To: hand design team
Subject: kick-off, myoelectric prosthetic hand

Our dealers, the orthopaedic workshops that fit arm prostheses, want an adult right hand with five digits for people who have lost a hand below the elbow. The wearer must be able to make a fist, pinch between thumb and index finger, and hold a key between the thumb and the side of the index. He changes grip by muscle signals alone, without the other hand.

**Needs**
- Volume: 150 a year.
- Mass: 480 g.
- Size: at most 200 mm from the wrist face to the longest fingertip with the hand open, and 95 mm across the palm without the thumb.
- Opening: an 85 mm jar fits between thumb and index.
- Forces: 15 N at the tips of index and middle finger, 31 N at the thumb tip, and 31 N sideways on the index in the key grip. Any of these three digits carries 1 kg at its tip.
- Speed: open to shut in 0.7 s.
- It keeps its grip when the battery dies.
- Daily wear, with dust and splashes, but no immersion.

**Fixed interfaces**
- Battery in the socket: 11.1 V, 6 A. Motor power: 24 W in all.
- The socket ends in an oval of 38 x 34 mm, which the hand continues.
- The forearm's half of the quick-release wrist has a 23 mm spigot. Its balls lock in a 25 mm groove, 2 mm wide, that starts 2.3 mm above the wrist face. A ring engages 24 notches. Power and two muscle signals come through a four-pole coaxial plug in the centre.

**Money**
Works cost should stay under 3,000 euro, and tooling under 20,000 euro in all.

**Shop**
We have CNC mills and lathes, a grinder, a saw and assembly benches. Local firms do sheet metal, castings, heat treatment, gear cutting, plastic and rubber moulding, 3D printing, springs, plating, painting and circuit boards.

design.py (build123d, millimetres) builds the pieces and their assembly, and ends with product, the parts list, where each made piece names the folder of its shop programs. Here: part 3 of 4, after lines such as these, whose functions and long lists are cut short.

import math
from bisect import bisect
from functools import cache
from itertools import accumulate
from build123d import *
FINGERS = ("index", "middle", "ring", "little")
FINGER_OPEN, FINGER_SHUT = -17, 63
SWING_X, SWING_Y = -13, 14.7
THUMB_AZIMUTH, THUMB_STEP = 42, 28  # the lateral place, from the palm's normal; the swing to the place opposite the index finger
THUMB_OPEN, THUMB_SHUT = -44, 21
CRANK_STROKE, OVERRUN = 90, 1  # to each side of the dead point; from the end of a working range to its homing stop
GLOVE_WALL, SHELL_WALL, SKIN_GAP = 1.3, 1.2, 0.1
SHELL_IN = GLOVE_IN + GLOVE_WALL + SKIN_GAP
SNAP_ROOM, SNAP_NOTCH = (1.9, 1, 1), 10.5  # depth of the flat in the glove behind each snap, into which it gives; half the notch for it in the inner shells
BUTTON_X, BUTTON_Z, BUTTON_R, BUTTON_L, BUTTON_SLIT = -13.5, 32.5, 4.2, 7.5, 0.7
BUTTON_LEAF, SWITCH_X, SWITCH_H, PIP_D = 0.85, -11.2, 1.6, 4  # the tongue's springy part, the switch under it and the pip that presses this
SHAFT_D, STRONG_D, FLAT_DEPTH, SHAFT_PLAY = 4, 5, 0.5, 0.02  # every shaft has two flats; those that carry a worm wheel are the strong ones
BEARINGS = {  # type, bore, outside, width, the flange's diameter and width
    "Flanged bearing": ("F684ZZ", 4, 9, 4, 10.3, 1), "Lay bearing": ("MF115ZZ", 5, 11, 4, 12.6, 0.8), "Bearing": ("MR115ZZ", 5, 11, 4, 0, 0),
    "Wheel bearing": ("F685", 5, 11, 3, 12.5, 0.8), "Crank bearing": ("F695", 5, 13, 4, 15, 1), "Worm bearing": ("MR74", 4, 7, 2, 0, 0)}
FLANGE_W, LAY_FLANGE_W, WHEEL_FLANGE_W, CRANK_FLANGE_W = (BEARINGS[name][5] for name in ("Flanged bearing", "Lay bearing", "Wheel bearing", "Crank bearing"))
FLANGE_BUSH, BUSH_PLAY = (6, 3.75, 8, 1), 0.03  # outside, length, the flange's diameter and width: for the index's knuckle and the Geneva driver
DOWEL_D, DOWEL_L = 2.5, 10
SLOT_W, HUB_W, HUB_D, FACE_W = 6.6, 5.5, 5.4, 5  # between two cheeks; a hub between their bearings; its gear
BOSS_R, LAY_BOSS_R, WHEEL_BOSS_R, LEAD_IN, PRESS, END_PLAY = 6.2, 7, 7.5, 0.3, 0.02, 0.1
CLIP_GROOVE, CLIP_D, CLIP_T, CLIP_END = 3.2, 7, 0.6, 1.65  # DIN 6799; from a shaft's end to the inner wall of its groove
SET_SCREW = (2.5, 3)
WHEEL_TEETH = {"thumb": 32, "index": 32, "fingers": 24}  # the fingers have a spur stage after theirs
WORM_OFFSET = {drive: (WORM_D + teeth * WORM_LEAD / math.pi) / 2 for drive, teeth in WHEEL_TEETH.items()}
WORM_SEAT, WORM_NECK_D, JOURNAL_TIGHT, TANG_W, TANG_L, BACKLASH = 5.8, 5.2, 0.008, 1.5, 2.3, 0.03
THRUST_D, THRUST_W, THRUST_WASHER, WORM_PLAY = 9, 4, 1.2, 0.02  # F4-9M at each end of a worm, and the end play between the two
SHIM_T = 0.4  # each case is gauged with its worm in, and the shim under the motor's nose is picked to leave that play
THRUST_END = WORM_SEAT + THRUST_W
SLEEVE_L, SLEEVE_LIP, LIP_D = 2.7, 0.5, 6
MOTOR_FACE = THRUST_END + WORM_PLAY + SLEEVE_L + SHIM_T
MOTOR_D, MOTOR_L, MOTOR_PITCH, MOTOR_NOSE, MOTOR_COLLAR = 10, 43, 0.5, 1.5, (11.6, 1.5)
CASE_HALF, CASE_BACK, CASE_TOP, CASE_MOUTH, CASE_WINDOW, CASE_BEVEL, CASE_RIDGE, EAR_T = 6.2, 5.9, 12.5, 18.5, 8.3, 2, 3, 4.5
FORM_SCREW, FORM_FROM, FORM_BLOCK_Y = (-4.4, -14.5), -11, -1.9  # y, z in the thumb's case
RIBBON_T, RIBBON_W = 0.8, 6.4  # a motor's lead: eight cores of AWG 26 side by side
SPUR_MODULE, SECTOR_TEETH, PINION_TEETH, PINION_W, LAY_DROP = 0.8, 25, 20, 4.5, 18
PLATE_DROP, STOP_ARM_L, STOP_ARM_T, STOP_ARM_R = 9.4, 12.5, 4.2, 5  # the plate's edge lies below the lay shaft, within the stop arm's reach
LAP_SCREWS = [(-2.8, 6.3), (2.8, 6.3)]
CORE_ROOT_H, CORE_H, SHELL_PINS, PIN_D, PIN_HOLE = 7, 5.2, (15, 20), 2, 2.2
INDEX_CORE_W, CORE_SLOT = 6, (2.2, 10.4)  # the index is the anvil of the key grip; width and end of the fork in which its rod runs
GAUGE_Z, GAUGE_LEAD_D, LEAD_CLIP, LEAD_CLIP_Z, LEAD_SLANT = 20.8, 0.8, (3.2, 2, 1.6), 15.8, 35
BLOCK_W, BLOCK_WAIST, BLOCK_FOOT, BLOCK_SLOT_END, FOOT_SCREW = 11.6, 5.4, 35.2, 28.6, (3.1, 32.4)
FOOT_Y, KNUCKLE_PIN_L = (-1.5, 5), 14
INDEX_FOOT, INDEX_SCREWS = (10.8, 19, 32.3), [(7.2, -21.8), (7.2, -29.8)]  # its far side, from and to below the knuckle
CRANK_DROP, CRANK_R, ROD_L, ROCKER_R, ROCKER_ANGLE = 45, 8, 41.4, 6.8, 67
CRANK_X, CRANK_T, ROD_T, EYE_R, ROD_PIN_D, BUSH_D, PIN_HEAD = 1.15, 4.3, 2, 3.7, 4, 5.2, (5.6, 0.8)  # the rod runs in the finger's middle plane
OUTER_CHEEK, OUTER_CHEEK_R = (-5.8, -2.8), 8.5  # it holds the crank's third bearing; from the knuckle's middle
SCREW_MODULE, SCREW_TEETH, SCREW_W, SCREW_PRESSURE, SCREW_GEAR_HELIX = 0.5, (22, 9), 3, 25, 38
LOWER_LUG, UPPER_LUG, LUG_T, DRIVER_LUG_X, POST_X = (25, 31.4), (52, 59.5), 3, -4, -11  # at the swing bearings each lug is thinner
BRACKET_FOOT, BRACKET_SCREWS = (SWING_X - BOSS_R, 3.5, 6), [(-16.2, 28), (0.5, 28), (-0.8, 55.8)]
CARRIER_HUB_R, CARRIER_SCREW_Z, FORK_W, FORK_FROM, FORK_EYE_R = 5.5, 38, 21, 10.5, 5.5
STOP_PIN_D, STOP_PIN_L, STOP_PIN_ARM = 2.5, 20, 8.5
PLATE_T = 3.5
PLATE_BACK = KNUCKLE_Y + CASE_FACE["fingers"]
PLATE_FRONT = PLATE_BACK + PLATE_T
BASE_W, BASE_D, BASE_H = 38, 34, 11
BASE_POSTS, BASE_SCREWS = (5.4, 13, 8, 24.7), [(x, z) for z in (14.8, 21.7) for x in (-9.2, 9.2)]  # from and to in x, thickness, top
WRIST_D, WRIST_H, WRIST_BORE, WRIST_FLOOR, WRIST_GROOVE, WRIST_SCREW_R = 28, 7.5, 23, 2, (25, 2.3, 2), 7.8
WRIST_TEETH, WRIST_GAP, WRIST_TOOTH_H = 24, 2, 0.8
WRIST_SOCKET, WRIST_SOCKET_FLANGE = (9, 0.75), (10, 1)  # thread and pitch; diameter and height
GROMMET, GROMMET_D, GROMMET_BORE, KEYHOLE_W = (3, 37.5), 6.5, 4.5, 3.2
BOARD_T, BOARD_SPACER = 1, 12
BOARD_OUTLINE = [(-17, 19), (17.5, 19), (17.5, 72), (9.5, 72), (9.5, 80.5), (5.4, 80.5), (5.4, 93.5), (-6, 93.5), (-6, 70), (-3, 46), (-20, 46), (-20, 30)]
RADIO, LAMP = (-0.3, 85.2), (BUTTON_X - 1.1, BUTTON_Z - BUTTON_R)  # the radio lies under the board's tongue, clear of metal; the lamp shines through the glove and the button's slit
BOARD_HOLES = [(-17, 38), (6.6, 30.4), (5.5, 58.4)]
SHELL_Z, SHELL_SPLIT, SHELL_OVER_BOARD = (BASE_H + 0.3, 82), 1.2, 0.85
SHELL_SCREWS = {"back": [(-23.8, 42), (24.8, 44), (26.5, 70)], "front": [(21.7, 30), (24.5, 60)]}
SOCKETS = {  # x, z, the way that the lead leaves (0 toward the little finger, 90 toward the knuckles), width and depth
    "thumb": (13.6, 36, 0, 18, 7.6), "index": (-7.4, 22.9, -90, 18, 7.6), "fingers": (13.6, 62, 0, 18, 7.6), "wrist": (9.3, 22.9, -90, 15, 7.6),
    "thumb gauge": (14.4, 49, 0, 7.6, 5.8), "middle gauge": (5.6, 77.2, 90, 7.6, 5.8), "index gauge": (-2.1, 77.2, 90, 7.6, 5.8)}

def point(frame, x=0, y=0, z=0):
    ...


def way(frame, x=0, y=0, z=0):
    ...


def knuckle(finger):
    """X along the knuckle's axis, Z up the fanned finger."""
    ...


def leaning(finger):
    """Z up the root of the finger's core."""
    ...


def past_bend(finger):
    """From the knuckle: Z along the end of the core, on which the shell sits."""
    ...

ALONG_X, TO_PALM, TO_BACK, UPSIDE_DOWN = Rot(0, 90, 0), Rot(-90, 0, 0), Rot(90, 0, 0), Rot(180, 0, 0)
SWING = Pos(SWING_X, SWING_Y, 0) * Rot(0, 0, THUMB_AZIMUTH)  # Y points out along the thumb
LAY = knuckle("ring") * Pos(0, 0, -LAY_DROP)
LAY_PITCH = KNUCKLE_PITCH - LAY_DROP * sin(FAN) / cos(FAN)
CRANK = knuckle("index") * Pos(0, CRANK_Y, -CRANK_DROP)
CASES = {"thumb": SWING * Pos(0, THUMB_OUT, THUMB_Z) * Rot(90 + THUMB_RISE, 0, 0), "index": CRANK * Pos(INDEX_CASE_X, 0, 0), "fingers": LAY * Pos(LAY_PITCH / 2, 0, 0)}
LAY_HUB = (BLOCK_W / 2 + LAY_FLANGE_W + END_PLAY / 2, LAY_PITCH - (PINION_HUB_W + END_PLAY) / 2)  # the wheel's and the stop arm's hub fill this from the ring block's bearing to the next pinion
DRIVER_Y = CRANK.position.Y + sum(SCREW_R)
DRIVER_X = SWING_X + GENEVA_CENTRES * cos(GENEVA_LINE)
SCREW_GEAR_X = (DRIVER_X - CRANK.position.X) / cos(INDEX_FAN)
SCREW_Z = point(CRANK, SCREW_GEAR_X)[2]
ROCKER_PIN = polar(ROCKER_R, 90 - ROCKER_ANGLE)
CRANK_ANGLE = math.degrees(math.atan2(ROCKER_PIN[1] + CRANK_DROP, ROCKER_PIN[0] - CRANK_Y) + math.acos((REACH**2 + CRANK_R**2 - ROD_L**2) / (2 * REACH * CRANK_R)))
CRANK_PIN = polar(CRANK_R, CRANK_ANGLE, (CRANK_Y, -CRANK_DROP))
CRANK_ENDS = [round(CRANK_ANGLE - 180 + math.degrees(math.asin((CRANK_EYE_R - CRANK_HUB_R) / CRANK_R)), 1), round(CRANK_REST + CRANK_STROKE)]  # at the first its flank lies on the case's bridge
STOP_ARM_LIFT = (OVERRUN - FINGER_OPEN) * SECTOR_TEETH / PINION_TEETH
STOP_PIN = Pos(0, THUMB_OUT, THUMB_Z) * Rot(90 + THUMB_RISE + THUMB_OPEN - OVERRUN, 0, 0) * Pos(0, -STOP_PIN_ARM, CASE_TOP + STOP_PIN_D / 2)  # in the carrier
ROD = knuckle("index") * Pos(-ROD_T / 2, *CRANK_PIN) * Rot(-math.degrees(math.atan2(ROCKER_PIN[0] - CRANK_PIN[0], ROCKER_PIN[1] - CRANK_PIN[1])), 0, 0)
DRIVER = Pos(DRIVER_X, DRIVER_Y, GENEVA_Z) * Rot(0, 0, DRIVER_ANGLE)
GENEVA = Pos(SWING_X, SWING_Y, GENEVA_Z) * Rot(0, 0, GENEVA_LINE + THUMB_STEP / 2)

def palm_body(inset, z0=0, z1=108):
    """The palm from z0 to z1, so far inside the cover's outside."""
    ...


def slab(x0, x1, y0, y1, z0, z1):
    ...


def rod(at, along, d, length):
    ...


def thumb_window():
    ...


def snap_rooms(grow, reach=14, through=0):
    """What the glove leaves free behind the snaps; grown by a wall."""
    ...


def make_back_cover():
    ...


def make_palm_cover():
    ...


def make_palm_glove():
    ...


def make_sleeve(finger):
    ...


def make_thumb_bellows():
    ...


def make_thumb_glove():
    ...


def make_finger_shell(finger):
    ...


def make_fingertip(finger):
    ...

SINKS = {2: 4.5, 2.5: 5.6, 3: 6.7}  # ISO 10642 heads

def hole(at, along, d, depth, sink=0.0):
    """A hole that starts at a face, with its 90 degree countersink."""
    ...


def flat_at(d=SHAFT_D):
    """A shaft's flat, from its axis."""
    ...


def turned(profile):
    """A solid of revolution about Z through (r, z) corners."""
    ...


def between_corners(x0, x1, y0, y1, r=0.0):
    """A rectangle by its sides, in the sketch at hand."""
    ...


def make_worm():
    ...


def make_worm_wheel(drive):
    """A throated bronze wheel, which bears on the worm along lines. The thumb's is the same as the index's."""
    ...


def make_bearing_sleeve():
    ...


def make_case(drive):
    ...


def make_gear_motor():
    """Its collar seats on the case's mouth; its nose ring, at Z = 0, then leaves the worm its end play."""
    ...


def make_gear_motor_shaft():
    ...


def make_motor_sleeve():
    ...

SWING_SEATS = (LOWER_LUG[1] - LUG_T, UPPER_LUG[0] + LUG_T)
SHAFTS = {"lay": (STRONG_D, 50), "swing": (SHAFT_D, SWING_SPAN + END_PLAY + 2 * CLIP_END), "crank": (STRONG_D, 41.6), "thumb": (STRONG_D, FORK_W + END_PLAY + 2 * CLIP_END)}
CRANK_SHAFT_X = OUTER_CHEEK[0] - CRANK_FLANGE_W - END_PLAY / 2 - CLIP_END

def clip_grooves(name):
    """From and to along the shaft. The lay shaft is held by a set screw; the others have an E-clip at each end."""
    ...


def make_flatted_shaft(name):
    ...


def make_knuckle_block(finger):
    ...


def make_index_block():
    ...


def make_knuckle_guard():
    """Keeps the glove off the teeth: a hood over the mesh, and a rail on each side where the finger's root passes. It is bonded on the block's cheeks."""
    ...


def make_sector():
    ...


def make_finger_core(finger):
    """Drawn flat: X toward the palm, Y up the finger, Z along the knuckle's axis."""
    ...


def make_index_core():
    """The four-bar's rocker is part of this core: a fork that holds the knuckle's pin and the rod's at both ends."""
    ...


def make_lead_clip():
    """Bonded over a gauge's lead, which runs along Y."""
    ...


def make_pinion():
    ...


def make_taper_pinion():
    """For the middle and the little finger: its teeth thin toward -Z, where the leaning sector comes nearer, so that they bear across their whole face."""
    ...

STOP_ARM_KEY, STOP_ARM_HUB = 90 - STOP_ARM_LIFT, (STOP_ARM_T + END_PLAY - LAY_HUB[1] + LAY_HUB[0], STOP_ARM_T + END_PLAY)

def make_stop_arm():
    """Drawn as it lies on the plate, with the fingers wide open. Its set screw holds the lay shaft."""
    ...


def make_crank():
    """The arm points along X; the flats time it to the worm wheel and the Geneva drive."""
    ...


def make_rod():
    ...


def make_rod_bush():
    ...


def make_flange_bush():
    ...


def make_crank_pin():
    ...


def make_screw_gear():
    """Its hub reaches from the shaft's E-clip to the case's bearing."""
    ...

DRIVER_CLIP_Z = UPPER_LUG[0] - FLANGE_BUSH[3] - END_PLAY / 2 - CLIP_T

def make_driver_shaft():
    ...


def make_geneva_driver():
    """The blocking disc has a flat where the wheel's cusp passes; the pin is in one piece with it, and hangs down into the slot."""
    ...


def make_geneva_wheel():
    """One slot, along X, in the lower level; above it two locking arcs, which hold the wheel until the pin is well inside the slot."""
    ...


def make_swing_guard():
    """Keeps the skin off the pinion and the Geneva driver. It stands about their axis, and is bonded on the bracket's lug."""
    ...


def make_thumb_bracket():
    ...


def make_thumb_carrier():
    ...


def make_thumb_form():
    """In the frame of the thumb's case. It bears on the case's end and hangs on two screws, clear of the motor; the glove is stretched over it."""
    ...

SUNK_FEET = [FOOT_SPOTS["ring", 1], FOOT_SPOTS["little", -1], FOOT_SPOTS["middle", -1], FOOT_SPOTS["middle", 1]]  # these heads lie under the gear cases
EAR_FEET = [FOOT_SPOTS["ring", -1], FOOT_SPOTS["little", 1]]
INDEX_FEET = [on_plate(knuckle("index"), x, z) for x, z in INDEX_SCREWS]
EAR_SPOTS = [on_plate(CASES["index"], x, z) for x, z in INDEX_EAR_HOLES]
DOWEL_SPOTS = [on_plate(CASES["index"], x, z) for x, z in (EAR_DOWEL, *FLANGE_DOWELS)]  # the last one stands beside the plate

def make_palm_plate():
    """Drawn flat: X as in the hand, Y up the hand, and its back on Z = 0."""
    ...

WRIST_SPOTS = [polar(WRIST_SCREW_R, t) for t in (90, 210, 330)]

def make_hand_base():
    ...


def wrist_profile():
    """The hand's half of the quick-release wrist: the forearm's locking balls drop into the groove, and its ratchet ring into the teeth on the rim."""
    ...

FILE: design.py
def make_wrist_coupling():
    with BuildPart() as coupling:
        add(turned(wrist_profile()))
        add([hole((x, y, WRIST_H - WRIST_FLOOR), (0, 0, 1), 2.7, WRIST_FLOOR, SINKS[2.5]) for x, y in WRIST_SPOTS], mode=Mode.SUBTRACT)
        with PolarLocations((WRIST_BORE + WRIST_D) / 4, WRIST_TEETH):
            Box(WRIST_D - WRIST_BORE, WRIST_GAP, 2 * WRIST_TOOTH_H, mode=Mode.SUBTRACT)
    return coupling.part


def make_wrist_socket():
    """It is screwed in from above with its lead and plug already on; Z = 0 is the face that bears on the base."""
    r, lid, (flange_d, flange_h) = WRIST_SOCKET[0] / 2, BASE_H - WRIST_H, WRIST_SOCKET_FLANGE
    with BuildPart() as socket:
        add(turned([(0, flange_h), (flange_d / 2, flange_h), (flange_d / 2, 0), (r, 0), (r, -lid), (4, -lid), (4, -lid - 5), (1.75, -lid - 5), (1.75, 0), (0, 0)]))
    return socket.part

def make_inner_shell(side):
    """One of the two halves that keep the glove in shape."""
    sign = 1 if side == "front" else -1
    face = PLATE_FRONT if sign > 0 else PLATE_BACK
    outside = palm_body(SHELL_IN, *SHELL_Z)
    room = palm_body(SHELL_IN + SHELL_WALL).cut(*(rod((x, face, z), (0, sign, 0), 6.4, 30) for x, z in SHELL_SCREWS[side]))
    with BuildPart() as shell:
        add(outside)
        add(room, mode=Mode.SUBTRACT)
        add(snap_rooms(GLOVE_WALL + SKIN_GAP, SNAP_NOTCH, 2 * SHELL_WALL)[1:], mode=Mode.SUBTRACT)
        add(slab(-50, 50, *sorted((SHELL_SPLIT + sign * 0.1, -sign * 40)), 0, 100), mode=Mode.SUBTRACT)
        for x, z in SHELL_SCREWS[side]:
            add([hole((x, face, z), (0, sign, 0), 2.3, 2), hole((x, face + sign * 1.5, z), (0, sign, 0), 4.4, 30)], mode=Mode.SUBTRACT)
        if sign > 0:
            add(thumb_window(), mode=Mode.SUBTRACT)
            add(slab(-50, -15, 0, 40, 21, 100), mode=Mode.SUBTRACT)
        else:
            with BuildSketch(Plane.XZ.offset(8), mode=Mode.PRIVATE) as over_board:
                Polygon(*BOARD_OUTLINE, align=None)
                offset(amount=0.4, kind=Kind.INTERSECTION)
            add(palm_body(SHELL_IN + SHELL_OVER_BOARD) & Solid.extrude(over_board.sketch.face(), (0, -20, 0)), mode=Mode.SUBTRACT)  # room for the chips
            with BuildSketch(Plane.XZ.offset(8)):  # windows for the plugs and the loops of their leads, the board's screws, the button's pip and the lamp
                for x, z, leaving, width, depth in SOCKETS.values():
                    add(Location((x, z), leaving) * between_corners(-depth / 2, depth / 2 + 3.5, -width / 2 - 0.5, width / 2 + 0.5, 0.4))
                with Locations(*BOARD_HOLES):
                    Circle(2.6)
                with Locations((SWITCH_X, BUTTON_Z)):
                    Circle(PIP_D / 2 + 3)
                with Locations(LAMP):
                    Circle(2)
            extrude(amount=20, mode=Mode.SUBTRACT)
    return shell.part


def make_board():
    """Its upper side looks toward the back of the hand."""
    with BuildPart() as board:
        with BuildSketch():
            Polygon(*BOARD_OUTLINE, align=None)
            with Locations(*BOARD_HOLES):
                Circle(1.1, mode=Mode.SUBTRACT)
        extrude(amount=BOARD_T)
    return board.part


# ================================================================ Standard parts
def make_board_spacer():
    with BuildPart() as spacer:
        with BuildSketch():
            RegularPolygon(2, 6, major_radius=False)
        extrude(amount=BOARD_SPACER)
        add(turned([(0, 0), (0.75, 0), (0.75, -0.6), (1, -0.6), (1, -2.75), (0.75, -3), (0, -3)]))
        add(rod((0, 0, BOARD_SPACER), (0, 0, -1), 2, 4), mode=Mode.SUBTRACT)
    return spacer.part


def raceway(name, gap=0.0):
    """The inner ring's outside, from Z = 0 up, with the groove in which the balls hold it."""
    _, bore, outside, width, *_ = BEARINGS[name]
    land, deep, half = bore / 2 + 0.14 * (outside - bore) + gap, 0.05 * (outside - bore), 0.12 * (outside - bore) - gap
    return [(land, 10 * gap), *((land - sunk, width / 2 + z) for sunk, z in ((0, -half), (deep, deep - half), (deep, half - deep), (0, half))), (land, width - 10 * gap)]


def make_inner_ring(name):
    _, bore, _, width, *_ = BEARINGS[name]
    return turned([(bore / 2, 0), *raceway(name), (bore / 2, width)])


def make_outer_ring(name):
    """A flange lies at Z = 0."""
    _, bore, outside, width, flange_d, flange_w = BEARINGS[name]
    r, land, cage = outside / 2, outside / 2 - 0.16 * (outside - bore), raceway(name, 0.02)  # balls, cage and shields are drawn as part of this ring
    rim = [(flange_d / 2, 0), (flange_d / 2, flange_w), (r, flange_w)] if flange_d else [(r, 0)]
    return turned([(land, cage[0][1]), (land, 0), *rim, (r, width), (land, width), (land, cage[-1][1]), *cage[::-1]])


def make_thrust_washer():
    """The thrust bearing's shaft washer, which turns with the worm."""
    bore, outside = SHAFT_D / 2, THRUST_D / 2 - 0.1
    return turned([(bore, 0), (outside, 0), (outside, THRUST_WASHER), (bore, THRUST_WASHER)])


def make_thrust_bearing():
    bore, outside, back = SHAFT_D / 2 + 0.1, THRUST_D / 2 - 0.01, THRUST_W - THRUST_WASHER  # balls and cage are drawn as part of the housing washer
    return turned([(bore, THRUST_W), (bore, back), (2.5, back), (2.5, THRUST_WASHER), (4, THRUST_WASHER), (4, back), (outside, back), (outside, THRUST_W)])


def make_shim():
    r = THRUST_D / 2 - 0.03
    return turned([(LIP_D / 2, 0), (r, 0), (r, SHIM_T), (LIP_D / 2, SHIM_T)])


def make_clip():
    """It opens toward +X."""
    with BuildPart() as clip:
        with BuildSketch():
            Circle(CLIP_D / 2)
            Circle(CLIP_GROOVE / 2, mode=Mode.SUBTRACT)
            Rectangle(CLIP_D, CLIP_GROOVE - 0.4, align=(Align.MIN, Align.CENTER), mode=Mode.SUBTRACT)
        extrude(amount=CLIP_T)
    return clip.part


def make_set_screw():
    r, length = SET_SCREW[0] / 2, SET_SCREW[1]
    with BuildPart() as screw:
        add(turned([(0, -length), (r - 0.3, -length), (r, 0.3 - length), (r, 0), (0, 0)]))
        with BuildSketch():
            RegularPolygon(0.65, 6, major_radius=False)
        extrude(amount=-1.2, mode=Mode.SUBTRACT)
    return screw.part


def make_screw(kind, d, length):
    r = d / 2
    head_r, high = {"cap": ({2: 1.9, 2.5: 2.25}.get(d), d), "pan": (d, 0.8 * d), "sunk": (SINKS[d] / 2, 0)}[kind]
    head = [(r, r - head_r), (head_r, 0)] if kind == "sunk" else [(r, 0), (head_r, 0), (head_r, high * (0.9 if kind == "cap" else 0.45)), (head_r * (0.9 if kind == "cap" else 0.6), high)]
    with BuildPart() as screw:
        add(turned([(0, -length), (0.8 * r, -length), (r, 0.2 * r - length), *head, (0, high)]))
        with BuildSketch(Plane.XY.offset(high)):
            if kind == "pan":
                Rectangle(d, 0.25 * d)
                Rectangle(0.25 * d, d)
            else:
                RegularPolygon(0.4 * d, 6)
        extrude(amount=-0.45 * d, mode=Mode.SUBTRACT)
    return screw.part


def make_pin(d, length):
    return turned([(0, 0), (0.4 * d, 0), (d / 2, 0.1 * d), (d / 2, length - 0.1 * d), (0.4 * d, length), (0, length)])


def make_spring_pin(d, length):
    # Drawn as it sits in its hole, without the slit
    return turned([(0.3 * d, 0), (0.42 * d, 0), (d / 2, 0.2 * d), (d / 2, length - 0.2 * d), (0.42 * d, length), (0.3 * d, length)])


def make_grommet():
    r, bore = GROMMET_D / 2, GROMMET_BORE / 2  # drawn as it sits, with its slit shut
    return turned([(bore, -0.8), (r, -0.8), (r + 0.5, 0), (r, 0), (r, PLATE_T), (r + 1, PLATE_T), (r + 1, PLATE_T + 0.8), (bore, PLATE_T + 0.8)])


def make_gauge():
    return slab(-2, 2, -0.4, 0, -3, 3)


# ================================================================ Where things sit
FLAT = Plane.YZ.location  # a flat piece stood square to X
GEARED = FINGERS[1:]
DRIVES = ("thumb", "index", "fingers")
WORMS = {d: CASES[d] * Pos(0, -WORM_OFFSET[d], 0) for d in DRIVES}


def cheeks(frame, outside=BLOCK_W / 2 + FLANGE_W):
    """The outer faces of two bearings, each with Z pointing in."""
    return [frame * Pos(side * outside, 0, 0) * Rot(0, -90 * side, 0) for side in (-1, 1)]


def worm_ends(drive, z):
    """The far and the near end, each with Z pointing out."""
    return [WORMS[drive] * turn * Pos(0, 0, z) for turn in (Rot(), UPSIDE_DOWN)]


def on_back_of_plate(spots, off=0.0):
    return [Pos(x, PLATE_BACK - off, z) * TO_BACK for x, z in spots]


# Bearings: place, the copy that holds it and its body, the shaft in it and its body
ROWS = {
    "Flanged bearing": [*[(at, f"{f.title()} block-1", "palm", f"Knuckle pin-{k + 2}", f) for k, f in enumerate(GEARED) for at in cheeks(knuckle(f))],
                        (Pos(SWING_X, SWING_Y, SWING_SEATS[0] - FLANGE_W), "Thumb bracket-1", "palm", "Swing shaft-1", "carrier"),
                        (Pos(SWING_X, SWING_Y, SWING_SEATS[1] + FLANGE_W) * UPSIDE_DOWN, "Thumb bracket-1", "palm", "Swing shaft-1", "carrier")],
    "Lay bearing": [(at, "Ring block-1", "palm", "Lay shaft-1", "lay shaft") for at in cheeks(LAY, BLOCK_W / 2 + LAY_FLANGE_W)],
    "Bearing": [(at, block, "palm", "Lay shaft-1", "lay shaft") for at, block in zip(cheeks(LAY, LAY_PITCH + BLOCK_W / 2 + LAY_FLANGE_W), ("Middle block-1", "Little block-1"))],
    "Wheel bearing": [(at, f"{d.title()} case-1", body, f"{shaft} shaft-1", on) for d, body, shaft, on in (("thumb", "thumb", "Thumb", "carrier"), ("index", "palm", "Crank", "crank"))
                      for at in cheeks(CASES[d], CASE_HALF + WHEEL_FLANGE_W)],
    "Crank bearing": [(CRANK * Pos(OUTER_CHEEK[0] - CRANK_FLANGE_W, 0, 0) * ALONG_X, "Index case-1", "palm", "Crank shaft-1", "crank")],
    "Worm bearing": [(at, f"{d.title()} case-1", "thumb" if d == "thumb" else "palm", f"Worm-{k + 1}", f"{d} worm") for k, d in enumerate(DRIVES) for at in worm_ends(d, THRUST_END + END_PLAY)],
}
THRUSTS = [at for d in DRIVES for at in worm_ends(d, WORM_SEAT)]
SHAFT_AT = {"lay": LAY * Pos(-SHAFTS["lay"][1] / 2, 0, 0) * ALONG_X, "swing": SWING * Pos(0, 0, (sum(SWING_SEATS) - SHAFTS["swing"][1]) / 2) * Rot(0, 0, 90),
            "crank": CRANK * Pos(CRANK_SHAFT_X, 0, 0) * ALONG_X, "thumb": CASES["thumb"] * Pos(-SHAFTS["thumb"][1] / 2, 0, 0) * ALONG_X}
END_CLIPS = {name: [at * Pos(0, 0, (a + b - CLIP_T) / 2) * Rot(0, 0, 180 if name == "swing" else -90) for a, b in clip_grooves(name)] for name, at in SHAFT_AT.items()}
CLIPS = [*END_CLIPS["crank"], *END_CLIPS["thumb"], Pos(DRIVER_X, DRIVER_Y, DRIVER_CLIP_Z) * Rot(0, 0, 180), *END_CLIPS["swing"]]
STOP_ARM = LAY * Pos(-LAY_HUB[0] - STOP_ARM_HUB[1], 0, 0) * FLAT * Rot(0, 0, STOP_ARM_LIFT)
SET_SCREWS = [LAY * Pos(STOP_ARM_T / 2 - LAY_HUB[0] - STOP_ARM_HUB[1], 0, flat_at(STRONG_D) + SET_SCREW[1]), SWING * Pos(0, -flat_at() - SET_SCREW[1], CARRIER_SCREW_Z) * TO_BACK]
FLANGE_BUSHES = [*cheeks(knuckle("index"), BLOCK_W / 2 + FLANGE_BUSH[3]), Pos(DRIVER_X, DRIVER_Y, UPPER_LUG[0] - FLANGE_BUSH[3]), Pos(DRIVER_X, DRIVER_Y, UPPER_LUG[1] + FLANGE_BUSH[3]) * UPSIDE_DOWN]
DOWELS = [Pos(x, y, z) * TO_BACK for (x, z), y in zip(DOWEL_SPOTS, (PLATE_FRONT - 0.2, PLATE_FRONT + 3.5, PLATE_BACK + 5.7))]
# A gauge's lead is held on the core's back and on the block, and crosses the knuckle on its axis between the two
GAUGED, ON_CORE = ("index", "middle"), Pos(0, -CORE_H / 2, LEAD_CLIP_Z) * TO_BACK * Rot(0, 0, LEAD_SLANT)
LEAD_CLIPS = {"index": (leaning("index") * ON_CORE, knuckle("index") * Pos(INDEX_SCREWS[0][0], -BOSS_R, -14) * TO_BACK),
              "middle": (leaning("middle") * ON_CORE, knuckle("middle") * Pos(BLOCK_W / 2, -1.2, -9) * FLAT * Rot(0, 0, -LEAD_SLANT))}
SHELL_PIN_L = 10

if __name__ == "__main__":
    inner, outer = ({name: make(name) for name in BEARINGS} for make in (make_inner_ring, make_outer_ring))
    thrust_bearing, thrust_washer, bearing_sleeve, shim = make_thrust_bearing(), make_thrust_washer(), make_bearing_sleeve(), make_shim()
    flange_bush, dowel, lead_clip = make_flange_bush(), make_pin(DOWEL_D, DOWEL_L), make_lead_clip()
    worm, wheel, taper_pinion, sector, guard = make_worm(), make_worm_wheel("index"), make_taper_pinion(), make_sector(), make_knuckle_guard()
    motor, motor_shaft, motor_sleeve = make_gear_motor(), make_gear_motor_shaft(), make_motor_sleeve()
    long_core, bush, spacer, gauge = make_finger_core("ring"), make_rod_bush(), make_board_spacer(), make_gauge()
    knuckle_pin, shell_pin, clip, set_screw = make_pin(SHAFT_D, KNUCKLE_PIN_L), make_spring_pin(PIN_D, SHELL_PIN_L), make_clip(), make_set_screw()
    cap_8, cap_12, sunk_8, base_screw, wrist_screw = (make_screw(*size) for size in (("cap", 2.5, 8), ("cap", 2.5, 12), ("sunk", 2.5, 8), ("sunk", 3, 10), ("sunk", 2.5, 5)))
    lap_screw, shell_screw, board_screw = (make_screw(*size) for size in (("sunk", 2, 5), ("pan", 2, 5), ("pan", 2, 4)))

    assembly = Compound(children=[
        Pos(0, PLATE_BACK, 0) * TO_BACK * make_palm_plate(),  # Palm plate-1
        make_hand_base(),  # Hand base-1
        make_wrist_coupling(),  # Wrist coupling-1
        Pos(0, 0, BASE_H) * make_wrist_socket(),  # Wrist socket-1
        knuckle("index") * make_index_block(),  # Index block-1
        knuckle("middle") * make_knuckle_block("middle"),  # Middle block-1
        knuckle("ring") * make_knuckle_block("ring"),  # Ring block-1
        knuckle("little") * make_knuckle_block("little"),  # Little block-1
        *[knuckle(f) * guard for f in GEARED],  # Knuckle guard
        *[knuckle(f) * Pos(-KNUCKLE_PIN_L / 2, 0, 0) * ALONG_X * knuckle_pin for f in FINGERS],  # Knuckle pin
        *[leaning(f) * FLAT * sector for f in GEARED],  # Sector
        leaning("index") * FLAT * make_index_core(),  # Index core-1
        *[leaning(f) * FLAT * long_core for f in ("middle", "ring")],  # Finger core
        leaning("little") * FLAT * make_finger_core("little"),  # Little core-1
        *[leaning(f) * FLAT * Pos(x, y, FACE_W / 2) * lap_screw for f in GEARED for x, y in LAP_SCREWS],  # Lap screw
        SHAFT_AT["lay"] * make_flatted_shaft("lay"),  # Lay shaft-1
        LAY * ALONG_X * make_pinion(),  # Pinion-1
        *[LAY * Pos(side * LAY_PITCH, 0, 0) * Rot(0, -90 * side, 0) * taper_pinion for side in (-1, 1)],  # Taper pinion
        STOP_ARM * make_stop_arm(),  # Stop arm-1
        CASES["thumb"] * make_case("thumb"),  # Thumb case-1
        CASES["index"] * make_case("index"),  # Index case-1
        CASES["fingers"] * make_case("fingers"),  # Fingers case-1
        *[WORMS[d] * worm for d in DRIVES],  # Worm
        *[CASES[d] * ALONG_X * wheel for d in DRIVES[:2]],  # Worm wheel
        CASES["fingers"] * ALONG_X * make_worm_wheel("fingers"),  # Fingers wheel-1
        *[at * thrust_bearing for at in THRUSTS],  # Thrust bearing
        *[at * thrust_washer for at in THRUSTS],  # Thrust washer
        *[worm_ends(d, THRUST_END + WORM_PLAY)[1] * bearing_sleeve for d in DRIVES],  # Bearing sleeve
        *[WORMS[d] * Pos(0, 0, -MOTOR_FACE) * shim for d in DRIVES],  # Shim
        *[WORMS[d] * Pos(0, 0, -MOTOR_FACE) * motor for d in DRIVES],  # Gear motor
        *[WORMS[d] * Pos(0, 0, -MOTOR_FACE) * motor_shaft for d in DRIVES],  # Motor shaft
        *[WORMS[d] * Pos(0, 0, -MOTOR_FACE) * motor_sleeve for d in DRIVES[1:]],  # Motor sleeve
        SHAFT_AT["crank"] * make_flatted_shaft("crank"),  # Crank shaft-1
        CRANK * Pos(CRANK_X, 0, 0) * FLAT * Rot(0, 0, CRANK_ANGLE) * make_crank(),  # Crank-1
        knuckle("index") * Pos(0, *CRANK_PIN) * ALONG_X * make_crank_pin(),  # Crank pin-1
        ROD * FLAT * make_rod(),  # Rod-1
        *[ROD * FLAT * Pos(0, y, 0) * bush for y in (0, ROD_L)],  # Rod bush
        knuckle("index") * Pos(-INDEX_CORE_W / 2, *ROCKER_PIN) * ALONG_X * make_pin(ROD_PIN_D, INDEX_CORE_W),  # Rocker pin-1
        CRANK * Pos(SCREW_GEAR_X, 0, 0) * Rot(0, -90, 0) * make_screw_gear(),  # Screw gear-1
        Pos(DRIVER_X, DRIVER_Y, SCREW_Z) * make_driver_shaft(),  # Driver shaft-1
        *[at * flange_bush for at in FLANGE_BUSHES],  # Flange bush
        Pos(DRIVER_X, DRIVER_Y, 0) * make_swing_guard(),  # Swing guard-1
        DRIVER * make_geneva_driver(),  # Geneva driver-1
        GENEVA * make_geneva_wheel(),  # Geneva wheel-1
        make_thumb_bracket(),  # Thumb bracket-1
        SWING * make_thumb_carrier(),  # Thumb carrier-1
        SWING * STOP_PIN * Pos(-STOP_PIN_L / 2, 0, 0) * ALONG_X * make_pin(STOP_PIN_D, STOP_PIN_L),  # Stop pin-1
        SHAFT_AT["swing"] * make_flatted_shaft("swing"),  # Swing shaft-1
        SHAFT_AT["thumb"] * make_flatted_shaft("thumb"),  # Thumb shaft-1
        *[at * clip for at in CLIPS],  # E-clip
        *[at * set_screw for at in SET_SCREWS],  # Set screw
        CASES["thumb"] * make_thumb_form(),  # Thumb form-1
        *[row[0] * outer["Flanged bearing"] for row in ROWS["Flanged bearing"]],  # Flanged bearing
        *[row[0] * inner["Flanged bearing"] for row in ROWS["Flanged bearing"]],  # Flanged bearing inner
        *[row[0] * outer["Lay bearing"] for row in ROWS["Lay bearing"]],  # Lay bearing
        *[row[0] * inner["Lay bearing"] for row in ROWS["Lay bearing"]],  # Lay bearing inner
        *[row[0] * outer["Bearing"] for row in ROWS["Bearing"]],  # Bearing
        *[row[0] * inner["Bearing"] for row in ROWS["Bearing"]],  # Bearing inner
        *[row[0] * outer["Wheel bearing"] for row in ROWS["Wheel bearing"]],  # Wheel bearing
        *[row[0] * inner["Wheel bearing"] for row in ROWS["Wheel bearing"]],  # Wheel bearing inner
        *[row[0] * outer["Crank bearing"] for row in ROWS["Crank bearing"]],  # Crank bearing
        *[row[0] * inner["Crank bearing"] for row in ROWS["Crank bearing"]],  # Crank bearing inner
        *[row[0] * outer["Worm bearing"] for row in ROWS["Worm bearing"]],  # Worm bearing
        *[row[0] * inner["Worm bearing"] for row in ROWS["Worm bearing"]],  # Worm bearing inner
        *[at * gauge for at in (WORMS["thumb"] * Pos(0, -CASE_BACK, -6), *(leaning(f) * Pos(0, -CORE_H / 2, GAUGE_Z) for f in GAUGED))],  # Strain gauge
        *[at * lead_clip for f in GAUGED for at in LEAD_CLIPS[f]],  # Lead clip
        Pos(GROMMET[0], PLATE_BACK, GROMMET[1]) * TO_PALM * make_grommet(),  # Grommet-1
        Pos(0, PLATE_BACK - BOARD_SPACER, 0) * TO_BACK * make_board(),  # Board-1
        *[at * spacer for at in on_back_of_plate(BOARD_HOLES)],  # Board spacer
        *[at * board_screw for at in on_back_of_plate(BOARD_HOLES, BOARD_SPACER + BOARD_T)],  # Board screw
        *[at * cap_8 for at in on_back_of_plate(EAR_SPOTS, EAR_T)],  # Cap screw
        *[at * cap_12 for at in on_back_of_plate(EAR_FEET + INDEX_FEET, EAR_T)],  # Long cap screw
        *[at * dowel for at in DOWELS],  # Dowel
        *[at * sunk_8 for at in on_back_of_plate(SUNK_FEET + BRACKET_SCREWS)],  # Sunk screw
        *[at * base_screw for at in on_back_of_plate(BASE_SCREWS)],  # Base screw
        *[Pos(x, y, WRIST_H - WRIST_FLOOR) * UPSIDE_DOWN * wrist_screw for x, y in WRIST_SPOTS],  # Wrist screw
        *[at * shell_screw for at in on_back_of_plate(SHELL_SCREWS["back"], 1.5)],  # Shell screw
        *[Pos(x, PLATE_FRONT + 1.5, z) * TO_PALM * shell_screw for x, z in SHELL_SCREWS["front"]],  # Shell screw
        *[CASES["thumb"] * Pos(side * (CASE_HALF + 2), *FORM_SCREW) * Rot(0, 90 * side, 0) * shell_screw for side in (-1, 1)],  # Shell screw
        make_inner_shell("back"),  # Back shell-1
        make_inner_shell("front"),  # Front shell-1
        make_palm_glove(),  # Palm glove-1
        make_thumb_bellows(),  # Thumb bellows-1
        SWING * make_thumb_glove(),  # Thumb glove-1
        knuckle("index") * make_sleeve("index"),  # Index sleeve-1
        knuckle("middle") * make_sleeve("middle"),  # Middle sleeve-1
        knuckle("ring") * make_sleeve("ring"),  # Ring sleeve-1
        knuckle("little") * make_sleeve("little"),  # Little sleeve-1
        knuckle("index") * make_finger_shell("index"),  # Index shell-1
        knuckle("middle") * make_finger_shell("middle"),  # Middle shell-1
        knuckle("ring") * make_finger_shell("ring"),  # Ring shell-1
        knuckle("little") * make_finger_shell("little"),  # Little shell-1
        knuckle("index") * make_fingertip("index"),  # Index tip-1
        knuckle("middle") * make_fingertip("middle"),  # Middle tip-1
        knuckle("ring") * make_fingertip("ring"),  # Ring tip-1
        knuckle("little") * make_fingertip("little"),  # Little tip-1
        *[knuckle(f) * past_bend(f) * Pos(-SHELL_PIN_L / 2, 0, z) * ALONG_X * shell_pin for f in ("index", "middle") for z in SHELL_PINS],  # Shell pin
        make_back_cover(),  # Back cover-1
        make_palm_cover(),  # Palm cover-1
    ])

    def copies(name, *numbers):
        return [f"{name}-{n}" for n in numbers]

    def made(name, material, finish):
        return {name: {"folder": name.lower().replace(" ", "_"), "material": material, "finish": finish}}

    def rings(body):
        return [f"{name}{part}-{k + 1}" for name, rows in ROWS.items() for k, row in enumerate(rows) for part, on in (("", row[2]), (" inner", row[4])) if on == body]

    def hinge(name, on, moves, frame, axis, span=None):
        return {"name": name, "type": "hinge", "on": on, "moves": moves, "at": point(frame), "axis": way(frame, *axis), **({"range": span} if span else {})}

    def put(names, frame, heading, travel):
        return {"put": [names] if isinstance(names, str) else names, "from": way(frame, *heading), "travel": travel}

    def along(names, frame, *moves):
        return {"put": [names] if isinstance(names, str) else names, "path": [way(frame, *m) for m in moves]}

    def bearing(name, n, travel=6):
        """Pressed straight in from outside its cheek; a worm's goes on over the journal's end."""
        return put([f"{name}-{n}", f"{name} inner-{n}"], ROWS[name][n - 1][0], (0, 0, 1 if name == "Worm bearing" else -1), travel)

    def worm_unit(k):
        """A worm carries its thrust bearings, which the radial ones keep on."""
        ends = [step for n in (2 * k - 1, 2 * k) for step in (put([f"Thrust bearing-{n}", f"Thrust washer-{n}"], THRUSTS[n - 1], (0, 0, 1), 8), bearing("Worm bearing", n))]
        return {"group": f"{DRIVES[k - 1]} worm", "steps": [{"put": [f"Worm-{k}"]}, *ends]}

    def worm_drive(k):
        d = DRIVES[k - 1]
        parts = [(f"@{d} worm", 33), (f"Bearing sleeve-{k}", 11), (f"Shim-{k}", 8), ([f"Gear motor-{k}", f"Motor shaft-{k}"], 12), *[(f"Motor sleeve-{k - 1}", 36)] * (k > 1)]
        return [put(names, WORMS[d], (0, 0, -1), travel) for names, travel in parts]

    def finger_unit(f):
        k, name = FINGERS.index(f), f.title()
        core = {"index": "Index core-1", "middle": "Finger core-1", "ring": "Finger core-2", "little": "Little core-1"}[f]
        root = [{"put": [core]}, *([put(f"Sector-{k}", knuckle(f), (-1, 0, 0), 8), put(copies("Lap screw", 2 * k - 1, 2 * k), knuckle(f), (1, 0, 0), 8)] if k else [])]
        root += [put(f"Strain gauge-{k + 2}", leaning(f), (0, -1, 0), 5), put(f"Lead clip-{2 * k + 1}", leaning(f), (0, -1, 0), 5)] * (f in GAUGED)
        if f == "index":
            root += [put("@rod", knuckle(f), (0, 1, 0), 10), put("Rocker pin-1", knuckle(f), (1, 0, 0), 8)]
            seated = [*(put(f"Flange bush-{n}", FLANGE_BUSHES[n - 1], (0, 0, -1), 6) for n in (1, 2)), put(copies("Dowel", 2, 3), HAND, (0, -1, 0), 8)]
        else:
            lay = {"middle": [("Bearing", 1)], "ring": [("Lay bearing", 1), ("Lay bearing", 2)], "little": [("Bearing", 2)]}[f]
            seated = [bearing("Flanged bearing", 2 * k - 1), bearing("Flanged bearing", 2 * k), *(bearing(*b) for b in lay), put(PINIONS[k - 1], LAY, (0, 1, 0), 20)]
        last = [put(f"Knuckle guard-{k}", knuckle(f), (0, 1, -0.2), 12)] * (k > 0) + [put(f"Lead clip-{2 * k + 2}", at, (0, 0, 1), 4) for at in LEAD_CLIPS.get(f, ())[1:]]
        return [{"group": f"{f} root", "steps": root},
                {"group": f"{f} finger", "steps": [{"put": [f"{name} block-1"]}, *seated, put(f"@{f} root", knuckle(f), (0, 0, 1) if k else (0, 1, 0), 30),
                                                    put(f"Knuckle pin-{k + 1}", knuckle(f), (1, 0, 0), 16), *last]}]

    def lead(d, *legs):
        return {"d": d, "finish": "black rubber", "through": [[body, point(frame, *at), way(frame, *heading)] for body, frame, at, heading in legs]}

    def plug(socket):
        x, z, leaving, _, depth = SOCKETS[socket]
        return "palm", Pos(x, PLATE_BACK - BOARD_SPACER - BOARD_T - 0.9, z) * Rot(0, -leaving, 0), (depth / 2, 0, 0), (-1, 0, 0)

    def through_clip(body, at):
        return [(body, at, (0, y, GAUGE_LEAD_D / 2), (0, -1, 0)) for y in (LEAD_CLIP[1] / 2, -LEAD_CLIP[1] / 2)]

    def over_knuckle(f):
        """From the gauge through the first clip, and past the end of the knuckle's pin."""
        beside = KNUCKLE_PIN_L / 2 + GAUGE_LEAD_D / 2 + 0.1
        return [(f, leaning(f), (-1.3, -CORE_H / 2 - 0.5, GAUGE_Z - 3), (0.5, 0, -1)), *through_clip(f, LEAD_CLIPS[f][0]), (f, leaning(f), (4.6, -4.3, 10.5), (0.7, 0, -1)),
                (f, leaning(f), (beside - 0.2, -2.4, 4.6), (0.15, 0.55, -1)), ("palm", knuckle(f), (beside, 0, 0), (0, -0.2, -1))]

    def through_grommet(up):
        return [("palm", HAND, (GROMMET[0], y, GROMMET[1] + up), (0, -1, 0)) for y in (PLATE_FRONT + 1, PLATE_BACK - 1)]

    HAND, THUMB_CASE, MOTOR_END = Location(), WORMS["thumb"], -MOTOR_FACE - MOTOR_L
    ALUMINIUM, ALLOY, BLUE, WHITE = "aluminium 7075-T6", "alloy steel 42CrMo4", "#9db4d4 paint", "white plastic"
    MOTOR = "brushless planetary gear motor 10 mm, 12 V, 8 W, 64:1, 830 rpm, 0.075 N m, three Hall sensors"
    THRUST = "miniature axial ball bearing F4-9M, 4 x 9 x 4"
    PINIONS, WORM_WHEELS = ("Taper pinion-1", "Pinion-1", "Taper pinion-2"), ("Worm wheel-1", "Worm wheel-2", "Fingers wheel-1")
    HUBS = {"Lay": (*PINIONS, "Fingers wheel-1"), "Crank": ("Crank-1", "Worm wheel-2", "Screw gear-1"), "Thumb": ("Worm wheel-1", "Thumb carrier-1"),
            "Swing": ("Geneva wheel-1", "Thumb carrier-1"), "Driver": ("Geneva driver-1",)}
    BEARING_GRAMS = {"Flanged bearing": 1.1, "Lay bearing": 1.6, "Bearing": 1.5, "Wheel bearing": 1.4, "Crank bearing": 2.3, "Worm bearing": 0.25}
    # The gearhead gives 0.075 N m continuously, 0.19 N m at 2 A, and 830 rpm without load; a worm passes on 40%
    WORM_RATED, WORM_PEAK, WORM_SPEED = 0.075 * 0.4, 0.19 * 0.4, 830 * 6
    SPUR = SECTOR_TEETH / PINION_TEETH
    FLEX = [FINGER_OPEN - OVERRUN, FINGER_SHUT]

    product = {
        "name": "Mia Hand, myoelectric hand prosthesis",
        "yearly": 150,
        "pieces": {
            **{n: v for name in ("Palm plate", "Hand base", "Index block", "Middle block", "Ring block", "Little block", "Index core", "Finger core", "Little core", "Thumb case", "Index case",
                                 "Fingers case", "Thumb bracket", "Thumb carrier", "Stop arm") for n, v in made(name, ALUMINIUM, "aluminium").items()},
            **{n: v for name in ("Sector", "Pinion", "Taper pinion", "Bearing sleeve", "Lay shaft", "Crank shaft", "Swing shaft", "Thumb shaft",
                                 "Crank", "Rod", "Crank pin", "Geneva driver", "Geneva wheel") for n, v in made(name, ALLOY, "steel").items()},
            **{n: v for name in ("Worm wheel", "Fingers wheel", "Rod bush", "Flange bush") for n, v in made(name, "phosphor bronze", "bronze").items()},
            **{n: v for name in ("Worm", "Screw gear", "Driver shaft") for n, v in made(name, "case-hardening steel 16MnCr5", "steel").items()},
            **made("Wrist coupling", "stainless steel 303", "stainless steel"),
            **made("Board", "FR4", "green"),
            **{n: v for name in ("Back shell", "Front shell", "Thumb form", "Knuckle guard", "Swing guard", "Lead clip") for n, v in made(name, "PA12", "grey plastic").items()},
            **{n: v for name in ("Back cover", "Palm cover", *(f"{f.title()} shell" for f in FINGERS)) for n, v in made(name, "PA12", BLUE).items()},
            **{n: v for name in ("Palm glove", "Thumb bellows", "Thumb glove", *(f"{f.title()} sleeve" for f in FINGERS)) for n, v in made(name, "silicone", WHITE).items()},
            **{n: v for f in FINGERS for n, v in made(f"{f.title()} tip", "rubber NBR", WHITE).items()},
            "Gear motor": {"bought": MOTOR, "finish": "stainless steel", "grams": 21.5,
                           "threads": [{"male": True, "d": MOTOR_D, "pitch": MOTOR_PITCH, "from": [0, 0, -MOTOR_NOSE], "to": [0, 0, MOTOR_FACE - CASE_MOUTH]}]},
            "Motor shaft": {"bought": MOTOR, "finish": "steel", "grams": 0.5},
            "Motor sleeve": {"bought": "thin heat-shrink sleeve, 12.7 to 6.4, 30 long", "material": "PVC", "finish": "black plastic", "grams": 0.25},

            **{name + part: {"bought": f"{'flanged ' * bool(flange)}ball bearing {kind}, {bore} x {outside} x {width}", "finish": "stainless steel", "grams": round(share * BEARING_GRAMS[name], 2)}
               for name, (kind, bore, outside, width, flange, _) in BEARINGS.items() for part, share in (("", 0.75), (" inner", 0.25))},
            "Thrust bearing": {"bought": THRUST, "finish": "stainless steel", "grams": 0.7},
            "Thrust washer": {"bought": THRUST, "finish": "stainless steel", "grams": 0.4},
            "Shim": {"bought": "precision shim ring 6 x 9, picked from 0.1 to 0.7 thick in steps of 0.02", "material": "stainless steel 304", "finish": "stainless steel", "grams": 0.11},
            "Wrist socket": {"bought": "coaxial wrist socket, 4 poles, 12 V 6 A", "finish": "brass", "grams": 2.5,
                             "threads": [{"male": True, "d": WRIST_SOCKET[0], "pitch": WRIST_SOCKET[1], "from": [0, 0, 0], "to": [0, 0, WRIST_H - BASE_H]}]},
            "Strain gauge": {"bought": "strain gauge full bridge, 1 kohm, 3.3 V, 6 x 4", "finish": "#c8862a plastic", "grams": 0.05},
            "Grommet": {"bought": "slit cable grommet, bore 4.5, for a hole of 6.5", "material": "rubber", "finish": "black rubber", "grams": 0.15},
            "Board spacer": {"bought": "male-female hexagon standoff M2 x 12 + 3, 4 across flats, aluminium", "material": "aluminium 6061-T6", "finish": "aluminium", "grams": 0.42,
                             "threads": [{"male": True, "d": 2, "pitch": 0.4, "from": [0, 0, -0.6], "to": [0, 0, -3]}, {"male": False, "d": 2, "pitch": 0.4, "from": [0, 0, BOARD_SPACER], "to": [0, 0, BOARD_SPACER - 4]}]},
            **{name: {"bought": f"hardened dowel pin ISO 8734, 4 x {length}", "material": "hardened shaft steel", "finish": "steel", "grams": round(0.097 * length, 2)}
               for name, length in (("Knuckle pin", KNUCKLE_PIN_L), ("Rocker pin", INDEX_CORE_W))},
            "Dowel": {"bought": "ISO2338 2.5x10"}, "Stop pin": {"bought": "ISO2338 2.5x20"}, "E-clip": {"bought": "DIN6799 3.2"},
            "Shell pin": {"bought": "spring pin ISO 8752, 2 x 10", "material": "stainless steel 420", "finish": "stainless steel", "grams": 0.2},
            "Cap screw": {"bought": "ISO4762 M2.5x8"}, "Long cap screw": {"bought": "ISO4762 M2.5x12"}, "Sunk screw": {"bought": "ISO10642 M2.5x8"},
            "Base screw": {"bought": "ISO10642 M3x10"}, "Wrist screw": {"bought": "ISO10642 M2.5x5"}, "Lap screw": {"bought": "ISO10642 M2x5"},
            "Shell screw": {"bought": "ISO7045 M2x5"}, "Board screw": {"bought": "ISO7045 M2x4"}, "Set screw": {"bought": "ISO4026 M2.5x3"},
        },
        "bodies": {
            "palm": ["Palm plate-1"],
            "index": ["Index core-1", "Knuckle pin-1", "Rocker pin-1", "Strain gauge-2", "Lead clip-1", "Index shell-1", "Index tip-1", *copies("Shell pin", 1, 2)],
            "middle": ["Sector-1", "Finger core-1", "Knuckle pin-2", *copies("Lap screw", 1, 2), "Strain gauge-3", "Lead clip-3", "Middle shell-1", "Middle tip-1", *copies("Shell pin", 3, 4), *rings("middle")],
            "ring": ["Sector-2", "Finger core-2", "Knuckle pin-3", *copies("Lap screw", 3, 4), "Ring shell-1", "Ring tip-1", *rings("ring")],
            "little": ["Sector-3", "Little core-1", "Knuckle pin-4", *copies("Lap screw", 5, 6), "Little shell-1", "Little tip-1", *rings("little")],
            "lay shaft": ["Lay shaft-1", "Stop arm-1", "Set screw-1", *PINIONS, "Fingers wheel-1", *rings("lay shaft")],
            "crank": ["Crank shaft-1", "Crank-1", "Crank pin-1", "Worm wheel-2", "Screw gear-1", *copies("E-clip", 1, 2), *rings("crank")],
            "rod": ["Rod-1", *copies("Rod bush", 1, 2)],
            "driver": ["Driver shaft-1", "Geneva driver-1", "E-clip-5"],
            "carrier": ["Thumb carrier-1", "Stop pin-1", "Swing shaft-1", "Set screw-2", "Geneva wheel-1", "Thumb shaft-1", "Worm wheel-1", *copies("E-clip", 3, 4, 6, 7), *rings("carrier")],
            "thumb": ["Thumb case-1", "Gear motor-1", "Bearing sleeve-1", "Shim-1", *copies("Thrust bearing", 1, 2), "Thumb form-1", "Thumb glove-1", "Strain gauge-1", *copies("Shell screw", 6, 7), *rings("thumb")],
            **{f"{d} worm": [f"Worm-{k + 1}", f"Motor shaft-{k + 1}", *copies("Thrust washer", 2 * k + 1, 2 * k + 2), *rings(f"{d} worm")] for k, d in enumerate(DRIVES)},
        },
        # Every screw and each motor's nose thread is set with thread locker; all teeth are greased
        # The flats carry the torque; hubs and inner rings stand against each other along their shaft, which E-clips or a set screw hold
        # Once a drive is timed, a wicking retaining compound is run into each hub, so that none rocks on its flats; it lets go with heat
        "joins": [
            *([f"{name}-{k + 1}", row[1], "press"] for name, rows in ROWS.items() if name != "Worm bearing" for k, row in enumerate(rows)),
            *([f"{name} inner-{k + 1}", row[3], "press"] for name, rows in ROWS.items() for k, row in enumerate(rows) if "shaft" not in row[3]),
            *([f"Thrust washer-{n}", f"Worm-{(n + 1) // 2}", "press"] for n in range(1, 7)),
            *([f"Flange bush-{n}", "Index block-1" if n < 3 else "Thumb bracket-1", "press"] for n in (1, 2, 3, 4)),
            *([f"E-clip-{n + 1}", f"{shaft} shaft-1", "snap"] for n, shaft in enumerate(("Crank", "Crank", "Thumb", "Thumb", "Driver", "Swing", "Swing"))),
            *([hub, f"{shaft} shaft-1", "glue"] for shaft, hubs in HUBS.items() for hub in hubs),
            ["Dowel-1", "Index case-1", "press"], ["Dowel-2", "Index block-1", "press"], ["Dowel-3", "Index block-1", "press"],
            ["Knuckle pin-1", "Index core-1", "press"], *([f"Knuckle pin-{k + 1}", f"Sector-{k}", "press"] for k in (1, 2, 3)),
            ["Rocker pin-1", "Index core-1", "press"], ["Crank pin-1", "Crank-1", "press"], ["Stop pin-1", "Thumb carrier-1", "press"],
            ["Rod bush-1", "Rod-1", "press"], ["Rod bush-2", "Rod-1", "press"], ["Swing guard-1", "Thumb bracket-1", "glue"],
            *([f"Lead clip-{n + 1}", on, "glue"] for n, on in enumerate(("Index core-1", "Index block-1", "Finger core-1", "Middle block-1"))),
            *([f"Knuckle guard-{k + 1}", f"{f.title()} block-1", "glue"] for k, f in enumerate(GEARED)),
            ["Motor sleeve-1", "Gear motor-2", "press"], ["Motor sleeve-2", "Gear motor-3", "press"],
            ["Strain gauge-1", "Thumb case-1", "glue"], ["Strain gauge-2", "Index core-1", "glue"], ["Strain gauge-3", "Finger core-1", "glue"],
            *([f"Shell pin-{k}", core, "press"] for k, core in ((1, "Index core-1"), (2, "Index core-1"), (3, "Finger core-1"), (4, "Finger core-1"))),
            ["Ring shell-1", "Finger core-2", "glue"], ["Little shell-1", "Little core-1", "glue"],
            *([f"{f.title()} tip-1", f"{f.title()} shell-1", "glue"] for f in FINGERS),
            # The glove grips by its own stretch
            *([f"{f.title()} sleeve-1", f"{f.title()} shell-1", "press"] for f in FINGERS),
            ["Thumb glove-1", "Thumb form-1", "press"], ["Palm glove-1", "Hand base-1", "press"],
            # The glove's parts are bonded into one skin with silicone adhesive
            *([part, "Palm glove-1", "glue"] for part in ("Thumb bellows-1", *(f"{f.title()} sleeve-1" for f in FINGERS))), ["Thumb bellows-1", "Thumb glove-1", "glue"],
            ["Palm cover-1", "Back cover-1", "snap"], ["Grommet-1", "Palm plate-1", "snap"],
        ],
        "joints": [
            hinge("index crank", "palm", "crank", CASES["index"], (-1, 0, 0), CRANK_ENDS),
            hinge("rod", "crank", "rod", ROD, (-1, 0, 0)),
            hinge("index knuckle", "palm", "index", knuckle("index"), (-1, 0, 0), [FINGER_OPEN - 1, FINGER_SHUT + 5]),
            *(hinge(f"{f} knuckle", "palm", f, knuckle(f), (-1, 0, 0), FLEX) for f in GEARED),
            hinge("lay shaft", "palm", "lay shaft", LAY, (-1, 0, 0)),
            hinge("geneva driver", "palm", "driver", DRIVER, (0, 0, 1)),
            hinge("thumb swing", "palm", "carrier", GENEVA, (0, 0, -1), [0, THUMB_STEP]),
            hinge("thumb flexion", "carrier", "thumb", CASES["thumb"], (1, 0, 0), [THUMB_OPEN - OVERRUN, THUMB_SHUT]),
            *(hinge(f"{d} worm", "thumb" if d == "thumb" else "palm", f"{d} worm", WORMS[d], (0, 0, 1)) for d in DRIVES),
        ],
        # The Hall sensors only count, so each drive finds its zero against a stop
        "stops": [{"joint": "thumb flexion", "at": THUMB_OPEN - OVERRUN, "between": ["Thumb case-1", "Stop pin-1"]},
                  {"joint": "index crank", "at": CRANK_ENDS[0], "between": ["Crank-1", "Index case-1"]},
                  {"joint": "ring knuckle", "at": FLEX[0], "between": ["Stop arm-1", "Palm plate-1"]}],
        "loops": [{"between": ["rod", "index"], "at": point(knuckle("index"), 0, *ROCKER_PIN), "axis": way(knuckle("index"), 1)}],
        "couples": [
            {"follows": "lay shaft", "drive": "ring knuckle", "ratio": -SPUR, "between": ["Pinion-1", "Sector-2"]},
            {"follows": "middle knuckle", "drive": "lay shaft", "ratio": -1 / SPUR, "between": ["Sector-1", "Taper pinion-1"]},
            {"follows": "little knuckle", "drive": "lay shaft", "ratio": -1 / SPUR, "between": ["Sector-3", "Taper pinion-2"]},
            {"follows": "geneva driver", "drive": "index crank", "ratio": SCREW_TEETH[0] / SCREW_TEETH[1], "between": ["Driver shaft-1", "Screw gear-1"]},
            *({"follows": f"{d} worm", "drive": joint, "ratio": -WHEEL_TEETH[d], "between": [f"Worm-{k + 1}", WORM_WHEELS[k]]}
              for k, (d, joint) in enumerate(zip(DRIVES, ("thumb flexion", "index crank", "lay shaft")))),
        ],
        "followers": [{"joint": "thumb swing", "between": ["Geneva wheel-1", "Geneva driver-1"], "pushed": True}],
        "drives": [
            {"joint": joint, "by": [f"Gear motor-{k}", f"Motor shaft-{k}"], "rated": round(WORM_RATED * ratio * share, 2), "peak": round(WORM_PEAK * ratio * share * amps / 2, 2), "speed": round(WORM_SPEED / ratio)}
            for k, joint, ratio, share, amps in ((1, "thumb flexion", WHEEL_TEETH["thumb"], 1, 2), (2, "index crank", WHEEL_TEETH["index"], 1, 2), (3, "ring knuckle", WHEEL_TEETH["fingers"] * SPUR, 0.95, 1.6))
        ],
        "tools": [{"on": "Middle tip-1", "at": point(knuckle("middle"), 0, 58, 43), "payload_kg": 1}, {"on": "Index tip-1", "at": point(knuckle("index"), 0, 59, 43), "payload_kg": 1},
                  {"on": "Thumb glove-1", "at": point(SWING, 0, 56, 116), "payload_kg": 1}],
        "slings": [["Thumb bellows-1", "palm", "thumb"], *([f"{f.title()} sleeve-1", "palm", f] for f in FINGERS)],
        "bends": [["Thumb bellows-1", copy] for copy in ("Thumb carrier-1", "Thumb shaft-1", "Worm-1", "Worm wheel-1")],
        # Supply: 11.1 V, 6 A from the battery in the forearm, through the wrist socket and its lead (two cores of AWG 24 a pole) to J4, the fuse F1 and the switch Q1.
        # The button SW1 turns Q1 on and off through U7, without the controller: held down, it cuts every rail. U1 cuts them too, under 9.6 V. The worms then hold the grip, so there is no brake.
        # 11.1 V rail: drivers U2, U3, U4, each with three timer outputs of U1 for sine commutation; each one's comparator shuts its bridge at 2 A in its shunt, the fingers' at 1.6 A.
        # The index's shuts at 0.55 A, which is 0.66 N m at the crank, unless U1 raises it: to 2 A while the Geneva wheel is locked, more than 32 degrees from the dead point;
        # nearer to it only while the finger closes, and by no more than the load that the index's gauge measures.
        # 3.3 V rail: regulator U5, 0.1 A, for the controller U1, the Hall sensors, the gauges and their converter U6, the lamp D1 and the Bluetooth radio U8.
        # The wearer's thresholds and grips, the gauges' calibration and new firmware come through the radio. Lamp and radio warn from 10.2 V down.
        # Thumb motor and Hall sensors: U2, J1. Index motor: U3, J2. Fingers' motor: U4, J3. Gauges: U6, J5 to J7. EMG: J4 to U1.
        # The motors' and the wrist's leads are flat, with latched plugs of 3 A a contact; they slide in on the board's upper side once it is screwed down.
        # The gauges' plugs press down, so they go on before that, with the board's end held from behind. The plugs aren't drawn
        "cables": [
            lead(RIBBON_T, ("thumb", THUMB_CASE, (0, 0, MOTOR_END), (0, 0, -1)), ("thumb", THUMB_CASE, (0, 3.1, MOTOR_END - 3.4), (0, 1, 0)), ("thumb", THUMB_CASE, (0, 6.2, MOTOR_END), (0, 0, 1)),
                 ("thumb", THUMB_CASE, (0, 6.2, -30), (0, 0, 1)), ("thumb", THUMB_CASE, (0, 12.5, -20), (0, 0.5, 1)), ("thumb", THUMB_CASE, (9, 16.2, -12), (1, 0.4, 0.6)),
                 ("carrier", SWING, (13, 14, 48), (-0.1, -0.7, -1)), ("carrier", SWING, (12, 4, 38.5), (0, -1, -0.3)), *through_grommet(-0.7), ("palm", HAND, (9, -8, 35), (1, -0.4, 0)),
                 ("palm", HAND, (17.4, -8.6, 35.5), (1, 0, 0)), ("palm", HAND, (20.4, -11.5, 35.8), (0, -1, 0)), plug("thumb")),
            lead(RIBBON_T, ("palm", WORMS["index"], (5, 0, MOTOR_END + 1.8), (1, 0, 0)), ("palm", HAND, (2.8, -10, 14.5), (0, -1, 0)), ("palm", HAND, (-1.5, -14, 14.5), (-1, -0.1, 0)), plug("index")),
            lead(RIBBON_T, ("palm", WORMS["fingers"], (3.6, -3.5, MOTOR_END + 1.5), (1, 0, 0.3)), ("palm", HAND, (20.6, -9.6, 44), (0, 0, 1)), ("palm", HAND, (21.4, -9.6, 55), (0, 0, 1)),
                 ("palm", HAND, (21, -12.6, 61), (-0.4, -1, 0.6)), plug("fingers")),
            lead(1.1, ("palm", HAND, (1.5, -2.5, BASE_H + WRIST_SOCKET_FLANGE[1]), (0.2, -0.4, 1)), ("palm", HAND, (4.6, -6.7, 15.2), (0.7, -1, 0)), ("palm", HAND, (7.8, -10.4, 15), (0.6, -1, 0)), plug("wrist")),
            lead(GAUGE_LEAD_D, ("thumb", THUMB_CASE, (2, -6.4, -8), (1, 0, 0)), ("thumb", THUMB_CASE, (5.5, -6.7, -8.2), (1, 0.1, 0)), ("thumb", THUMB_CASE, (8.2, -3, -8.5), (0, 1, 0)), ("thumb", THUMB_CASE, (11.5, 12, -9), (0.3, 1, 0.2)),
                 ("carrier", SWING, (14.2, 14, 48), (-0.1, -0.7, -1)), ("carrier", SWING, (13.2, 4, 40), (0, -1, -0.3)), *through_grommet(0.7), ("palm", HAND, (9, -6.5, 36.8), (1, -0.1, -0.1)),
                 ("palm", HAND, (17, -6.5, 36.5), (1, 0, 0)), ("palm", HAND, (21.3, -8.2, 40), (0.1, -0.6, 1)), ("palm", HAND, (20.8, -12, 46), (-0.1, -0.6, 1)), plug("thumb gauge")),
            lead(GAUGE_LEAD_D, *over_knuckle("index"), ("palm", knuckle("index"), (7.3, -5.4, -6), (0, -0.6, -1)), *through_clip("palm", LEAD_CLIPS["index"][1]),
                 ("palm", HAND, (-18.5, -6.8, 92), (1, -0.8, -0.6)), ("palm", HAND, (-11, -11.8, 87), (1, -0.6, -0.4)), ("palm", HAND, (-6, -14.2, 84.8), (1, -0.1, -0.5)), plug("index gauge")),
            lead(GAUGE_LEAD_D, *over_knuckle("middle"), ("palm", knuckle("middle"), (7.2, -0.1, -4.6), (-0.2, 0, -1)), *through_clip("palm", LEAD_CLIPS["middle"][1]),
                 ("palm", knuckle("middle"), (7.5, -7.5, -13.5), (0.6, -1, -0.5)), ("palm", HAND, (4.5, -8, 97.5), (1, -0.4, -0.6)), ("palm", HAND, (7.4, -11.5, 89), (0, -0.5, -1)), plug("middle gauge")),
        ],
        "order": [
            {"group": "rod", "steps": [{"put": ["Rod-1"]}, put(copies("Rod bush", 1, 2), ROD, (1, 0, 0), 6), put("Crank-1", ROD, (1, 0, 0), 8), put("Crank pin-1", ROD, (-1, 0, 0), 10)]},
            *(group for f in FINGERS for group in finger_unit(f)),
            # The three fingers are threaded on their lay shaft at the bench, so that its bearings line up before the blocks are screwed down
            {"group": "three fingers", "steps": [{"put": ["@ring finger"]}, put("Lay shaft-1", LAY, (1, 0, 0), 35), put("Stop arm-1", LAY, (-1, 0, 0), 20), put("Set screw-1", LAY, (0, 0, 1), 6),
                                                 put("Fingers wheel-1", LAY, (1, 0, 0), 20), put("@little finger", LAY, (1, 0, 0), 20), put("@middle finger", LAY, (-1, 0, 0), 20)]},
            *(worm_unit(k) for k in (1, 2, 3)),
            {"group": "fingers drive", "steps": [{"put": ["Fingers case-1"]}, *worm_drive(3)]},
